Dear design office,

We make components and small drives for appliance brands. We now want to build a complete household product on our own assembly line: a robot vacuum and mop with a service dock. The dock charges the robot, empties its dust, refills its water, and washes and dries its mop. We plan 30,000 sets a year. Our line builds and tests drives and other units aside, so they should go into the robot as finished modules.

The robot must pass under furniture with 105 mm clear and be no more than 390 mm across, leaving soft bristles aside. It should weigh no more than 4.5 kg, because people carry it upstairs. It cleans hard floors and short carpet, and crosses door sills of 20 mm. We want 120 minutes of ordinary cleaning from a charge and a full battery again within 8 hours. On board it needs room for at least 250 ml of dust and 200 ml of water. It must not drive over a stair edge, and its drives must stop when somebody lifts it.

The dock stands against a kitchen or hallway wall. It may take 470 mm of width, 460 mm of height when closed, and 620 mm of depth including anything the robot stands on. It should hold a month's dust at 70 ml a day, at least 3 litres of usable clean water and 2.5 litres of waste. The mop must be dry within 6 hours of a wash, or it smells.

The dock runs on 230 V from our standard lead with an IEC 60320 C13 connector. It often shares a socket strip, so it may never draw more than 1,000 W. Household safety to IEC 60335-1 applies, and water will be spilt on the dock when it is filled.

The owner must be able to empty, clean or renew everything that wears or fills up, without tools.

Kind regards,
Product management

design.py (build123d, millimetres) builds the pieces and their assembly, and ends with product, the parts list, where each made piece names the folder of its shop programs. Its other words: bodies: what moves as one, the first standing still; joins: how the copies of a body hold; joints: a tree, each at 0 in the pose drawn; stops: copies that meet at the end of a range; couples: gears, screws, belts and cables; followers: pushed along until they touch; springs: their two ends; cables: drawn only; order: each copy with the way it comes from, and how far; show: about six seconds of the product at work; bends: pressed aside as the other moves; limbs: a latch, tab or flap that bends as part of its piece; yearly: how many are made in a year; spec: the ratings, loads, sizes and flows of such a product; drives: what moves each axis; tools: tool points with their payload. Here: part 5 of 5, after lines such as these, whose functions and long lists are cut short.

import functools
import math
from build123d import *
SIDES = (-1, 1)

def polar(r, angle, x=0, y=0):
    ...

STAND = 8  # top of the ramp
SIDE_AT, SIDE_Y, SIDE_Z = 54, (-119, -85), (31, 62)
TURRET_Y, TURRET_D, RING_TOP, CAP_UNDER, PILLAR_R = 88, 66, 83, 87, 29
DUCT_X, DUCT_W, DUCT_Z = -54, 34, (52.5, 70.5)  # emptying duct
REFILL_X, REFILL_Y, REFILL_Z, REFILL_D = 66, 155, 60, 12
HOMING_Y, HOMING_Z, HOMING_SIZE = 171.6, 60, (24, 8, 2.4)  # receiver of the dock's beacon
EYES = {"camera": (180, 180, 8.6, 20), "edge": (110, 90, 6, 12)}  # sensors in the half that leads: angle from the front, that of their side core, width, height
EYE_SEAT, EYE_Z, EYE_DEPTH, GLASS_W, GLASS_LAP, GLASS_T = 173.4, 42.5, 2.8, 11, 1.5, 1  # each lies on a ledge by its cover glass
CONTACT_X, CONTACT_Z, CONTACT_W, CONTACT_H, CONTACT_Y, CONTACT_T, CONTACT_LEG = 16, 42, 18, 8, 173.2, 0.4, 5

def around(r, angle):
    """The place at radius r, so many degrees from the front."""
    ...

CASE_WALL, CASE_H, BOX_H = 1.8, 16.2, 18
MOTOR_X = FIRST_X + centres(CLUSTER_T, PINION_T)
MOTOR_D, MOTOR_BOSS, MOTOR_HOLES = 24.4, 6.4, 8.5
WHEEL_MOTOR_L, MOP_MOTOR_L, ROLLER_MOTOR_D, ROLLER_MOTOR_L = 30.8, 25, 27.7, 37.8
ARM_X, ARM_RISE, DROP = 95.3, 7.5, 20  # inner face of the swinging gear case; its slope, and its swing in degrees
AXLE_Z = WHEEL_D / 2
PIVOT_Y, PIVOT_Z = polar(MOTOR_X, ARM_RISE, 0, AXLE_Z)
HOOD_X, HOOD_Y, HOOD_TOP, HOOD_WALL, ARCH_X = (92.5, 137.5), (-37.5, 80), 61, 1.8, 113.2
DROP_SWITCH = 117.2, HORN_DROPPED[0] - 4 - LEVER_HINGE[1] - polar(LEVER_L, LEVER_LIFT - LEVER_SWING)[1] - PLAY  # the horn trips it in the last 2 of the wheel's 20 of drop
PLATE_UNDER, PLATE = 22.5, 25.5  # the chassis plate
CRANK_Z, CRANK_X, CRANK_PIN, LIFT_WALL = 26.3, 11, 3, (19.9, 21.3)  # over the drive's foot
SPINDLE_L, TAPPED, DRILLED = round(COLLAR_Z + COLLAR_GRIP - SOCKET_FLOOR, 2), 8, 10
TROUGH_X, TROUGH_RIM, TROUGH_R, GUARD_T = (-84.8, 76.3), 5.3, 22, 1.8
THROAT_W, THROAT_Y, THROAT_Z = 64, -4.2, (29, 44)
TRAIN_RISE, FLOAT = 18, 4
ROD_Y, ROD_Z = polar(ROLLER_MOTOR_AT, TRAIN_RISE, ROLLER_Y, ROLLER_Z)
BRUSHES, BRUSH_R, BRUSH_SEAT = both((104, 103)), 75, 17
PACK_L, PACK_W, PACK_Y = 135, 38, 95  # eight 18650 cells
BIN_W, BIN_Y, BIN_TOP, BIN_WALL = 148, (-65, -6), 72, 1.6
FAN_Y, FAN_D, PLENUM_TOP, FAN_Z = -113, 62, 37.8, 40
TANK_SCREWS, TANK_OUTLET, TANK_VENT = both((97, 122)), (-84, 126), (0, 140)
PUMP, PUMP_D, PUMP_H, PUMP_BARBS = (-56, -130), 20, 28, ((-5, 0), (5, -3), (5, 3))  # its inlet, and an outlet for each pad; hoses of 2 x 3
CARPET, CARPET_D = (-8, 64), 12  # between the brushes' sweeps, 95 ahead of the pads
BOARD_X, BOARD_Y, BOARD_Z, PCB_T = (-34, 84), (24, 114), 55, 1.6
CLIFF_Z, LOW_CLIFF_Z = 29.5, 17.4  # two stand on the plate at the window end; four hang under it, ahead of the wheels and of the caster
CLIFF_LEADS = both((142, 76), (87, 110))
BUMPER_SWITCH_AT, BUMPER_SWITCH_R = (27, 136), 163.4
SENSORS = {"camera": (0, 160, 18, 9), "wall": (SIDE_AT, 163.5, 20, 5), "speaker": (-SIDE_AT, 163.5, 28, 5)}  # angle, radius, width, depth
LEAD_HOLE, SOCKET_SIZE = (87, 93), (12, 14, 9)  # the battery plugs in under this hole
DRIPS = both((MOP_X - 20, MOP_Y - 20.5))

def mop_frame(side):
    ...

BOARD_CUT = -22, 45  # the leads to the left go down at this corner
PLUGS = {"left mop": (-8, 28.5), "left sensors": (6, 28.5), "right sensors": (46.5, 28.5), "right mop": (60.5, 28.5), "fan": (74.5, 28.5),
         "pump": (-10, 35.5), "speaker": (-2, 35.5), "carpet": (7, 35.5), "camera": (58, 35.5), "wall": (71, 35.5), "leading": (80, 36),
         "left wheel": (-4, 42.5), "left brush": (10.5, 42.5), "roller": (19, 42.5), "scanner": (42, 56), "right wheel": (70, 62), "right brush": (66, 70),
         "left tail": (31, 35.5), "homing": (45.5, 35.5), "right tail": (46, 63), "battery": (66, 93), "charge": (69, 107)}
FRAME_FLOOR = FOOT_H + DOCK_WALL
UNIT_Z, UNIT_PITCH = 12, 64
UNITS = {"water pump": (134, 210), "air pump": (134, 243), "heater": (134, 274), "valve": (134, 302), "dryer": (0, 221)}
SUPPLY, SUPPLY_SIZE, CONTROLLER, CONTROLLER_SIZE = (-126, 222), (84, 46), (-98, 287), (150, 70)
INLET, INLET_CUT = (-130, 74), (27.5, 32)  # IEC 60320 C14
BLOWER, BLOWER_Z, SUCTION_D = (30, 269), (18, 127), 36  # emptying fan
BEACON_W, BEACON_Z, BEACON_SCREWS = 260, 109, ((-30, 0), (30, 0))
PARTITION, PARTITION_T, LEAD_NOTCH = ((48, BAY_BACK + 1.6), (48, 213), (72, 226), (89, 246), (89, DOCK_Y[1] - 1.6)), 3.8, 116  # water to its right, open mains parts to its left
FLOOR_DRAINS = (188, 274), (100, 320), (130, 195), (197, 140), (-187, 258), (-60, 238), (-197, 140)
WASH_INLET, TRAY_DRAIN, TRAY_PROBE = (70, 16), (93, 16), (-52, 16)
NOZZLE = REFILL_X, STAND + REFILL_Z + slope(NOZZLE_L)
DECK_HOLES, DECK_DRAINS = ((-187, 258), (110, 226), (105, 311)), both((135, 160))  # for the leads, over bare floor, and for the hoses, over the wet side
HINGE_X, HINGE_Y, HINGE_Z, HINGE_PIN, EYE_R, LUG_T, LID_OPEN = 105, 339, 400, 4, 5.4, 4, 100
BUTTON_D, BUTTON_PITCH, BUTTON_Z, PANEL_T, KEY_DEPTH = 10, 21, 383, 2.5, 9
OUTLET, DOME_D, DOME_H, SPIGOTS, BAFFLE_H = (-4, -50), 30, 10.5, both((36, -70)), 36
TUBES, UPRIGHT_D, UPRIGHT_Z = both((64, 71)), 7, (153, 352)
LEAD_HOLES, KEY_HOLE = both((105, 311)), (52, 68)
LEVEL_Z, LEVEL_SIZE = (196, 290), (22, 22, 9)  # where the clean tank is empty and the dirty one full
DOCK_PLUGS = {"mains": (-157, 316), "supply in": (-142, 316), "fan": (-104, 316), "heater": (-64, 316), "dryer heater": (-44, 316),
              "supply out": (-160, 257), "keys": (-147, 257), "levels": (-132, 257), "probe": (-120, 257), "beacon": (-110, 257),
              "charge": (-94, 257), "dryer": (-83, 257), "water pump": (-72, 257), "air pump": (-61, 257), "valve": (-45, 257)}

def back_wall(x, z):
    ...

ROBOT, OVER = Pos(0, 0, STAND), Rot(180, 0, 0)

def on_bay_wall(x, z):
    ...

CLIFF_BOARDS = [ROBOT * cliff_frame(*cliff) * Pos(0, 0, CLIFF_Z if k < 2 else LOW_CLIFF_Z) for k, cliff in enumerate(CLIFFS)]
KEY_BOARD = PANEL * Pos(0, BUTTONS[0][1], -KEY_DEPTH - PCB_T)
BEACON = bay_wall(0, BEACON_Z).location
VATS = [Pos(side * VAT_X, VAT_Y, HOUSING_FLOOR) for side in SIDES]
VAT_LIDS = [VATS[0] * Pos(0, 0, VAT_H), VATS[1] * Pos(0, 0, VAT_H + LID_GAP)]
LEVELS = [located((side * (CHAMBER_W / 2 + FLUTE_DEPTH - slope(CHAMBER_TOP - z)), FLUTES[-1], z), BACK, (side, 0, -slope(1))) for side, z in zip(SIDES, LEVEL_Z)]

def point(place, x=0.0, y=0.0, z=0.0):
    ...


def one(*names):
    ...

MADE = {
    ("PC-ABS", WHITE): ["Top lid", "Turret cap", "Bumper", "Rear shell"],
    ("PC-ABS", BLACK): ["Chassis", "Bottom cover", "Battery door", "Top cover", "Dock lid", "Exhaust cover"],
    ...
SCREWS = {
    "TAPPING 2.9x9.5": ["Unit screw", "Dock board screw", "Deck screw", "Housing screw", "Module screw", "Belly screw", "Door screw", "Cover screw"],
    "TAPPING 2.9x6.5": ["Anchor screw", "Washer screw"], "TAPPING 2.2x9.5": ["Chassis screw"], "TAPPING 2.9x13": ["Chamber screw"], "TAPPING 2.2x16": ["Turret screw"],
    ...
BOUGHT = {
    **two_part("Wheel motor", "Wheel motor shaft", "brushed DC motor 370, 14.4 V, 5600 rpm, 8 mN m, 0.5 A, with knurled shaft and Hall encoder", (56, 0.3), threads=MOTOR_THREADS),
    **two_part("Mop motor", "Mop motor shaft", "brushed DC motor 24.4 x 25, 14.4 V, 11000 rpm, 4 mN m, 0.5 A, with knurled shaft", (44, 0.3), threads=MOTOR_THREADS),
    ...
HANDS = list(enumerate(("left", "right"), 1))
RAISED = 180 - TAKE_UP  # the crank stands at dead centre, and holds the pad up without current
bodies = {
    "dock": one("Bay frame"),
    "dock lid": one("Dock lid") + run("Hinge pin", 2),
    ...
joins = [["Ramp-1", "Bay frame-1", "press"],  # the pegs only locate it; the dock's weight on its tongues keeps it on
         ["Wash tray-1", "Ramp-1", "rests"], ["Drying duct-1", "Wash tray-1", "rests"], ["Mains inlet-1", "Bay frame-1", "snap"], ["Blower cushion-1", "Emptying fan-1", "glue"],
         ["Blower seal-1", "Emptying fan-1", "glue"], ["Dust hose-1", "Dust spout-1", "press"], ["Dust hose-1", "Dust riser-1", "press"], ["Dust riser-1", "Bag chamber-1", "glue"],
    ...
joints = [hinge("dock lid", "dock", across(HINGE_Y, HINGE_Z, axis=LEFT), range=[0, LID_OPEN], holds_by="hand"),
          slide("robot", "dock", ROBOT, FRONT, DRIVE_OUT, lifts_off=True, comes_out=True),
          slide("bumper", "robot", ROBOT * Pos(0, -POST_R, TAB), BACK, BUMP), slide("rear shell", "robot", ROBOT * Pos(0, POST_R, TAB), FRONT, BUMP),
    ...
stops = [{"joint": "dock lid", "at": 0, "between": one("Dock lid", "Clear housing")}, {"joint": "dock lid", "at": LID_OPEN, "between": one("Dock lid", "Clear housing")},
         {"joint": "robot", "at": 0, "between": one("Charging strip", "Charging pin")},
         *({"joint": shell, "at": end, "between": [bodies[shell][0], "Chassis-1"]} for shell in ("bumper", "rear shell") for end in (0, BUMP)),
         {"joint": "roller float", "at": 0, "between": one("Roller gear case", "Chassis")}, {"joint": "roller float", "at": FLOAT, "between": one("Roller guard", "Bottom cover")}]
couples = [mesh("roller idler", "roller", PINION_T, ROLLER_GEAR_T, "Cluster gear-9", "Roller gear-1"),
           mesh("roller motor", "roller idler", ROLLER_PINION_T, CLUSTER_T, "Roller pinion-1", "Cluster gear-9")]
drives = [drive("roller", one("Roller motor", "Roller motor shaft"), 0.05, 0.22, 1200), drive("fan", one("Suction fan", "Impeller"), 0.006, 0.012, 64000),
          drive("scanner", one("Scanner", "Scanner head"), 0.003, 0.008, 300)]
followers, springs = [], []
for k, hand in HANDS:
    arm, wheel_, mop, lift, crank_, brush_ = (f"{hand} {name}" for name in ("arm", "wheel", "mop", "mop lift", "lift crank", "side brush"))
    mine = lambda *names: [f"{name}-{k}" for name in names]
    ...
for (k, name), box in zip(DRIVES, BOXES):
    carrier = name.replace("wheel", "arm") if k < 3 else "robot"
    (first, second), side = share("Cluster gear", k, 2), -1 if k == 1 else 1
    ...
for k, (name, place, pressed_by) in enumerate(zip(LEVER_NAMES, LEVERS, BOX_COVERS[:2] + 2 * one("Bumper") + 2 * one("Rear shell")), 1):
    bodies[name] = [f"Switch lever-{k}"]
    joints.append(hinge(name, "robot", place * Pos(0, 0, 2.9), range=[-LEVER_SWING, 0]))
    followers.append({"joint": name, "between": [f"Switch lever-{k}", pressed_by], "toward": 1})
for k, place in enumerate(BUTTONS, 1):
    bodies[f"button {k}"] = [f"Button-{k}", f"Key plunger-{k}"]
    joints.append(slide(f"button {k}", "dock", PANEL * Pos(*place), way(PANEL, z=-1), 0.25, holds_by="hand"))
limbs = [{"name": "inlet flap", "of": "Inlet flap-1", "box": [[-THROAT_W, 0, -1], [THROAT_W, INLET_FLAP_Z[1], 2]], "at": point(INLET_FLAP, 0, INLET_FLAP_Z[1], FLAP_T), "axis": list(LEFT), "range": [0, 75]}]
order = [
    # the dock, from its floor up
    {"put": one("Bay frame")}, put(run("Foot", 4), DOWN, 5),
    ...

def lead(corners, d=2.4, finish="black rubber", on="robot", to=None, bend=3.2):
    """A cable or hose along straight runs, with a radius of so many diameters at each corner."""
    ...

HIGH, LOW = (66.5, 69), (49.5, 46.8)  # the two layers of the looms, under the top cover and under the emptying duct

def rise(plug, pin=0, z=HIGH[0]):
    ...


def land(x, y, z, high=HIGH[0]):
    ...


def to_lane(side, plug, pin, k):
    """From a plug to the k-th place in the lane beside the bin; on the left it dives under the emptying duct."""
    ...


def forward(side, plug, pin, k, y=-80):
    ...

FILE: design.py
def rearward(side, plug, pin, k):
    return to_lane(side, plug, pin, k) + [(-78 - 2.4 * (k // 2), 66, 60)] if side < 0 else rise(plug, pin)


def round_the_tank(z, last):
    """Between the tank and the rear shell, under the refill valve, to that angle from the front."""
    return [(101, 116, 66), *((*around(167.7, a), z) for a in range(142, int(last) - 2, 6))]


def dock_lead(plug, z, *corners, d=3, pin=0):
    x, y = DOCK_PLUGS[plug]
    return lead([(x + pin, y, UNIT_Z + PCB_T + (9 if y > CONTROLLER[1] else 4)), (x + pin, y, z), *corners], d, on="dock")


def to_unit(name, k, face=27):
    """Under the dust hose, up over the partition, and down to the far end of a unit."""
    (x, y), lane, high, down = UNITS[name], 197.5 + 3.1 * k, LEAD_NOTCH + 4, 172 + k
    return (-76, lane + 12, 42), (-30, lane + 12, 42), (40, lane, 42), (40, lane, high), (down, lane, high), (down, y, 70), (down, y, 25), (x + face, y, 25)


def through_deck(k, *corners):
    """Up through the deck's collar, and down to the deck's floor again: water drips off the lead before it gets there."""
    x, y = DECK_HOLES[0][0] + 1.5, DECK_HOLES[0][1] + 2.6 * (k - 1)
    return (x, y, 75), (x, y, 153), (x + 24, y + 6, 153), (x + 44, y + 10, 135), (x + 60, y + 14, 135), *corners


def pipe(*corners, d=6):
    return lead(corners, d, "clear", "dock")


def barb(name, x, y, top, high):
    return [(UNITS[name][0] + x, UNITS[name][1] + y, z) for z in (UNIT_Z + top, high)]


# Robot rails
#   VBAT  14.4 V, 2 A on average and 7.3 A with every load at its rating, from the pack through its socket and fuse F1 (10 A)
#         charged from the strips (24 V) by an LT3652HV, which holds 1 A and 16.6 V, reads the pack's thermistor and wakes a flat pack, all without the controller
#   +5V   2 A, step-down from VBAT or, on the dock, from the strips: scanner, both cameras, carpet sensor, dosing pump, speaker amplifier
#         the power key or the dock starts it, the controller holds it on, and lets go when the pack is low or the key is held
#   +3V3  0.8 A, regulator from +5V: controller, radio, inertial sensor, encoders, cliff, wall, edge, homing and tank sensors
# Robot loads, each by its plug on the main board; every bridge has a shunt, which sets its current limit
#   left and right wheel    a DRV8870 for the motor (0.5 A, limit 1.65 A); two timer inputs for the encoder; an input for the drop switch, which halts all drives
#   left and right mop      a DRV8870 for the mop motor (0.5 A, limit 1.65 A) and one for the lift motor (0.1 A, limit 0.15 A); the controller reads both currents and stops a jam
#   roller                  a DRV8870 (0.9 A, limit 3.3 A, read likewise);  left and right brush: a MOSFET with a diode and a shunt (0.1 A, read likewise);  pump: a MOSFET with a diode
#   fan                     VBAT (3.5 A, on two pins each way) to its own driver, a speed output and a tacho input
#   left and right sensors  a cliff board, a bumper switch and the lift motor's encoder;  left and right tail: two cliff boards and a switch of the rear shell
#                           the cliff lamps are pulsed together (60 mA each, 5% of the time), and each receiver is read with its lamp on and off
#   homing                  the twin receiver of the dock's beacon and the tank's level sensor;  wall: I2C;  camera, scanner: serial;  carpet: a timer input;  speaker: class D amplifier
#   leading                 the camera and the edge sensor in the rear shell, which watch while it cleans: I2C; those at the window end watch while it backs off
#   There is no stop button: lifting the robot trips the drop switches. Robot and dock talk by radio.
# Dock rails
#   230 V 10 A from the fused inlet: the power supply, and through a main relay and one relay each (16 A, 1 hp) the emptying fan (3.5 A), the water heater (2.2 A) and the dryer's heater (0.3 A)
#         a triac across the fan's relay starts the fan: the controller raises its voltage from a tenth to the whole in 2 s, and then closes the relay
#   +24V  2.5 A from the power supply: by MOSFETs the charging pins (0.8 A; a shunt tells that the robot is on them), water pump, air pump, both valve coils and the dryer's blower
#   +5V   0.5 A, step-down from +24V: beacon board and level sensors;  +3V3 from it: controller, radio, button board and tray probe
#   Water runs, and is heated, only while the robot asks for it, the clean tank holds water, the dirty one has room and the tray's upper electrode is dry
cables = []
for k, hand in HANDS:
    side, mop = SIDES[k - 1], mop_frame(SIDES[k - 1])
    front_cliff, side_cliff, tail_cliff = CLIFF_BOARDS[k - 1::2]
    encoder = side * (ARM_X + BOX_H + WHEEL_MOTOR_L + 2.1), PIVOT_Y, PIVOT_Z + MOTOR_D / 2 - 1
    switch_pins, (x, y) = (side * DROP_SWITCH[0], DROP_SWITCH[1] - 5, HOOD_TOP + 2.9), BRUSHES[k - 1]
    on_robot = lambda place, *spot: tuple(Vector(*point(place, *spot)) - Vector(0, 0, STAND))
    low, (side_hole, tail_hole) = LOW_CLIFF_Z + PCB_T + 1.5, CLIFF_LEADS[k - 1::2]
    cables += [lead(forward(side, f"{hand} mop", -2, 1, -72) + [point(mop, MOTOR_X - 26, 0, 44.6), point(mop, MOTOR_X - 8.4, 0, 44.6)]),
               lead(forward(side, f"{hand} mop", 2, 2, -62) + land(*point(mop, 45.9, 4, CRANK_Z + 5))),
               lead(forward(side, f"{hand} sensors", -4, 0) + land(*on_robot(front_cliff, 9, 0, PCB_T))),
               lead(rearward(side, f"{hand} tail", -4, 6) + [*[(86, 66, 66)] * (side > 0), (side * 92, 77, 64), *land(*side_hole, low, 64), on_robot(side_cliff, 11, 0, PCB_T + 1.5)], 2),
               lead(rearward(side, f"{hand} tail", 0, 7) + [*land(*tail_hole, 18, 64), (side * 90.5, 126, 18), (side * 72, 136, 19), on_robot(tail_cliff, 11, 0, PCB_T + 1.5)], 2),
               lead(rearward(side, f"{hand} tail", 4, 11) + [(side * 96, 104, 64), *land(*around(BUMPER_SWITCH_R - 3.6, side * BUMPER_SWITCH_AT[1]), PLATE + 3.5, 64)], 2),
               lead(forward(side, f"{hand} sensors", 4, 3) + land(*around(BUMPER_SWITCH_R - 3.6, side * BUMPER_SWITCH_AT[0]), PLATE + 3.5, HIGH[1])),
               lead(rearward(side, f"{hand} wheel", -2, 10) + [(side * 92, 80, HIGH[0]), (side * 118, 80, HIGH[0])] + land(*encoder), to=f"{hand} arm"),
               lead(rearward(side, f"{hand} wheel", 6, 8) + [(side * 92, 73, 67), (side * 131, 73, 66), (side * 131, 27, 64), (switch_pins[0], 27, 64), switch_pins], 2),
               lead(rearward(side, f"{hand} brush", 0, 9) + land(x - side * 4, y, BRUSH_SEAT + 27, 62))]
    strip_leg, outlet = (side * (CONTACT_X - CONTACT_W / 2 + 0.2), CONTACT_Y - CONTACT_LEG + 0.5), (PUMP[0] + PUMP_BARBS[3 - k][0], PUMP[1] + PUMP_BARBS[3 - k][1])
    cables += [lead(rise("charge", side, HIGH[k - 1]) + round_the_tank(49.5 + side, 179 - side * 2.4) + [(*strip_leg, CONTACT_Z + CONTACT_H / 2)], 1.5, ("red rubber", "black rubber")[k - 1], to="rear shell"),
               lead([(*outlet, PLATE + PUMP_H + 4), (*outlet, 68), *[(0, FAN_Y - 26, 68)] * (side > 0), *land(*DRIPS[k - 1], PLATE + 5, 68)], 3, "clear", bend=2.7)]
for pin, d, colour in ((-1, 2, "red"), (0, 1.2, "white"), (1, 2, "black")):  # plus, thermistor and minus of the battery
    x, y = LEAD_HOLE[0], LEAD_HOLE[1] + 1.8 * pin
    cables += [lead([(PACK_L / 2, y, 17.5), (x - SOCKET_SIZE[0] / 2, y, 17.5)], d, f"{colour} rubber"),
               lead([(x + 0.8, y, PLATE_UNDER), (x + 0.8, y, 40), (x + 1.5, y + 2.16 * pin, 50), (x + 1.5, y + 2.16 * pin, BOARD_Z + 6), (PLUGS["battery"][0] + 10, y + 2.16 * pin, BOARD_Z + 6)], d, f"{colour} rubber")]
cables += [lead(forward(-1, "pump", 0, 4, -60) + land(PUMP[0], PUMP[1] + 6, PLATE + PUMP_H)),
           lead(forward(-1, "speaker", 0, 5) + land(*around(164.7, -SIDE_AT), PLATE + 28, HIGH[1])),
           lead(rise("carpet") + [(BOARD_CUT[0] - 3, 38, HIGH[0]), (BOARD_CUT[0] - 3, 38, 50), *land(CARPET[0], CARPET[1] + 2, PLATE + 2, 49)]),
           lead(rise("homing", -2) + [(88, 52, HIGH[1]), (94, 100, HIGH[1])] + round_the_tank(52.3, 172) + [(0, 167.7, 55), (0, HOMING_Y, HOMING_Z)], 1.5, to="rear shell"),
           lead(rise("leading", -1, HIGH[1]) + [(90, 52, HIGH[1]), (96, 100, HIGH[1])] + round_the_tank(35, 178) + [(0, EYE_SEAT - EYE_DEPTH, 35)], 1.5, to="rear shell"),
           lead(rise("leading", 1, HIGH[1]) + [(92, 52, HIGH[1]), (96, 86, HIGH[1]), (132, 86, HIGH[1]), *land(*around(EYE_SEAT - EYE_DEPTH - 0.5, EYES["edge"][0]), EYE_Z + EYES["edge"][3] / 2, HIGH[1])], 1.5, to="rear shell"),
           lead(rise("homing", 2, HIGH[1]) + [(86, 54, HIGH[1]), (93.2, 108, 64), (93.2, 122.5, 62)], 1.5),
           lead(rise("roller", 0, HIGH[1]) + [(BOARD_CUT[0] - 4, 42.5, HIGH[1]), (BOARD_CUT[0] - 4, 42.5, 45), (8, 62, 44),
                                              *((x, *polar(ROLLER_MOTOR_D / 3, TRAIN_RISE, ROD_Y, ROD_Z)) for x in (22, TROUGH_X[1] - ROLLER_MOTOR_L - 2.5))], to="roller float"),
           lead(forward(1, "fan", 0, 4, -64) + [(50, FAN_Y, 63), (15, FAN_Y, 63)]),
           lead(forward(1, "camera", 0, 7) + land(*around(SENSORS["camera"][1], 0), PLATE + 26, HIGH[1])),
           lead(forward(1, "wall", 0, 5) + land(*around(SENSORS["wall"][1], SIDE_AT), PLATE + 27, HIGH[1])),
           lead(rise("scanner") + [(PLUGS["scanner"][0], TURRET_Y - 12.8, HIGH[0])]),
           lead([(*TANK_OUTLET, DUCT_Z[0] + 5), (*TANK_OUTLET, 69), (-90.5, 60, 69), (-90.5, -60, 69), *land(PUMP[0] - 5, PUMP[1], PLATE + PUMP_H + 4, 69)], 3, "clear")]

INLET_TABS = [point(back_wall(*INLET).location, x, y, -31) for x, y in ((7, 3), (-7, 3), (0, 9))]
WASH_BARB, DRAIN_BARB, NOZZLE_BARB = (point(on_bay_wall(*fitting), z=-12) for fitting in (WASH_INLET, TRAY_DRAIN, NOZZLE))
LID_SPIGOTS = [point(lid, *spigot, 10) for lid in VAT_LIDS for spigot in SPIGOTS]
LEVEL_LEADS = [point(place, LEVEL_SIZE[0] / 2, 0, LEVEL_SIZE[2] / 2) for place in LEVELS]
cables += [*(dock_lead("mains", 42, (x, y - 22, 52), (x, y - 22, z), (x, y, z), d=2.2, pin=side * 4) for side, (x, y, z) in zip(SIDES, INLET_TABS)),
           lead([INLET_TABS[2], (INLET[0], 270, INLET_TABS[2][2]), (-95, 240, 42), *to_unit("heater", 4)[:5], *land(UNITS["heater"][0], UNITS["heater"][1] - 8, UNIT_Z + 26, 112)], 2.2, "green rubber", "dock"),
           *(dock_lead(plug, 45, *land(SUPPLY[0] + side * 37, SUPPLY[1], UNIT_Z + 11, 45)) for side, plug in zip(SIDES, ("supply in", "supply out"))),
           dock_lead("fan", 48, (-60, BLOWER[1] + 14, 48), (-30, BLOWER[1], 48), (BLOWER[0] - 35, BLOWER[1], 48), d=4),
           dock_lead("heater", 42, *to_unit("heater", 2)), dock_lead("water pump", 42, *to_unit("water pump", 0)), dock_lead("air pump", 42, *to_unit("air pump", 1)),
           dock_lead("valve", 42, *to_unit("valve", 3, 24)),
           *(dock_lead(plug, 48, *land(UNITS["dryer"][0] + x, UNITS["dryer"][1] + y, UNIT_Z + 20, 48)) for plug, x, y in (("dryer", -22, 6), ("dryer heater", -14, 18))),
           *(dock_lead("charge", 48, (-74, 228, 48), (side * CONTACT_X, 228, 50), point(on_bay_wall(side * CONTACT_X, STAND + CONTACT_Z), z=-8), d=1.8, pin=side) for side in SIDES),
           dock_lead("probe", 38, (-78, 240, 38), (TRAY_PROBE[0], 212, TRAY_PROBE[1]), point(on_bay_wall(*TRAY_PROBE), z=-6.5), d=2),
           dock_lead("beacon", BEACON_Z, (-20, 215, BEACON_Z), point(BEACON, -20, 0, -7 - PCB_T)),
           dock_lead("keys", 50, *through_deck(0, (-85, 284, 141), (-70, 230, 143), (0, 160, 143), (*KEY_HOLE, 143), (*KEY_HOLE, 345), (KEY_HOLE[0] + 1, 76, 368), (KEY_HOLE[0] + 1, 76, BUTTON_Z),
                                               (14, 76, BUTTON_Z), point(KEY_BOARD, 0, 0, -1.6)), d=2.4),
           *(dock_lead("levels", 50, *through_deck(k, (x, y, 135), (x, y, z), *onward, LEVEL_LEADS[k - 1]), d=2, pin=2 * side)
             for k, side, (x, y), z, onward in ((1, -1, (LEAD_HOLES[0][0], LEAD_HOLES[0][1] - 2), LEVEL_Z[0], [(LEVEL_LEADS[0][0], LEAD_HOLES[0][1] - 2, LEVEL_Z[0])]),
                                                (2, 1, (LEAD_HOLES[0][0], LEAD_HOLES[0][1] + 2), 180, [(-60, 323.7, 180), (LEVEL_LEADS[1][0], 323.7, 180), (LEVEL_LEADS[1][0], 323.7, LEVEL_Z[1])]))),
           # clean water: tank, pump, twin valve, and from there through the heater to the tray, or to the refill nozzle
           pipe(point(VATS[0], OUTLET[0], OUTLET[1] + 16, -13), (-139, 231, 148.5), (105, 231, 148.5), (105, 231, 108), *barb("water pump", 16, -7, 33, 80)[::-1]),
           pipe(*barb("water pump", 16, 7, 33, 76), (128, 260, 76), *barb("valve", 0, 0, 32, 76)[::-1]), pipe(*barb("valve", -16, 0, 32, 66), *barb("heater", 18, 0, 34, 66)[::-1]),
           pipe(*barb("valve", 16, 0, 32, 92), (138, 220, 84), (100, 220, NOZZLE_BARB[2]), (REFILL_X, 220, NOZZLE_BARB[2]), NOZZLE_BARB),
           pipe(*barb("heater", -18, 0, 34, 66), (94, 246, 66), (WASH_INLET[0], 220, 60), (WASH_INLET[0], 220, WASH_BARB[2]), WASH_BARB),
           # waste: sump, riser, dirty tank; air: dirty tank, air pump, floor drain; the clean tank breathes through the air hose
           pipe(DRAIN_BARB, (TRAY_DRAIN[0], 227, DRAIN_BARB[2]), (TRAY_DRAIN[0] + 8, 227, 70), (115, 225, 100), (115, 225, 149), (115, 150, 149), (TUBES[1][0], 104, 149), (TUBES[1][0], TUBES[1][1] + 15, 149), d=8),

           *(pipe((*tube_, UPRIGHT_Z[1]), (*tube_, 390), *land(*spigot, 390), d=8) for tube_, spigot in zip(TUBES, LID_SPIGOTS[1:3])),
           pipe(*land(*LID_SPIGOTS[3], 392)[::-1], (*LEAD_HOLES[1], 392), (*DECK_HOLES[2], 105), *barb("air pump", 16, 7, 36, 95)[::-1], d=8),
           pipe(*barb("air pump", 16, -7, 36, 76), *land(*FLOOR_DRAINS[0], FRAME_FLOOR, 76), d=8)]

TURNS = math.degrees(120 / AXLE_Z)
pieces = {name: {"folder": name.lower().replace(" ", "_"), "material": material, "finish": finish} for (material, finish), names in MADE.items() for name in names}
pieces["Mop spindle"]["threads"] = [{"male": False, "d": 3, "pitch": 0.5, "from": [0, 0, z], "to": [0, 0, abs(z - TAPPED)]} for z in (0, SPINDLE_L)]
product = {
    "name": "Robot vacuum and mop with service dock",
    "yearly": 30000,
    "pieces": {**pieces, **{name: {"bought": size} for size, names in SCREWS.items() for name in names}, **BOUGHT},
    "bodies": bodies, "joins": joins, "joints": joints, "stops": stops, "couples": couples, "followers": followers, "limbs": limbs, "springs": springs, "drives": drives,
    "bends": [one("Duct seal", "Rear shell")],
    "tools": [{"on": "Dust bin-1", "at": point(ROBOT, 0, sum(BIN_Y) / 2, PLATE + 20), "payload_kg": 0.35}],
    "cables": cables,
    "order": order,
    "show": [{"move": {"left lift crank": RAISED, "right lift crank": RAISED, "scanner": 360}, "seconds": 1},
             {"move": {"robot": 120, "left wheel": TURNS, "right wheel": TURNS, "scanner": 1080}, "seconds": 1.5},
             {"move": {"left lift crank": 0, "right lift crank": 0, "scanner": 1440}, "seconds": 0.8},
             {"move": {"left mop": 720, "right mop": -720, "roller": -1800, "left side brush": 720, "right side brush": -720, "fan": 3600, "scanner": 2160}, "seconds": 2, "steady": True},
             {"move": {"robot": 0, "left wheel": 0, "right wheel": 0, "dock lid": LID_OPEN, "scanner": 2880}, "seconds": 1.5}],
    "spec": {"grams": 11000,
             "volts": 230, "watts": 850,  # while it empties the bin; the heaters are off then
             "hot": {"Water heater-1": 105, "Dryer-1": 55},
             "flows": [{"of": "air", "bar": 0.2, "in": point(ROBOT, 0, 4, sum(THROAT_Z) / 2), "out": point(ROBOT, 0, sum(BIN_Y) / 2, sum(THROAT_Z) / 2), "open": {"inlet flap": 75}, "bore": 12}]},
}
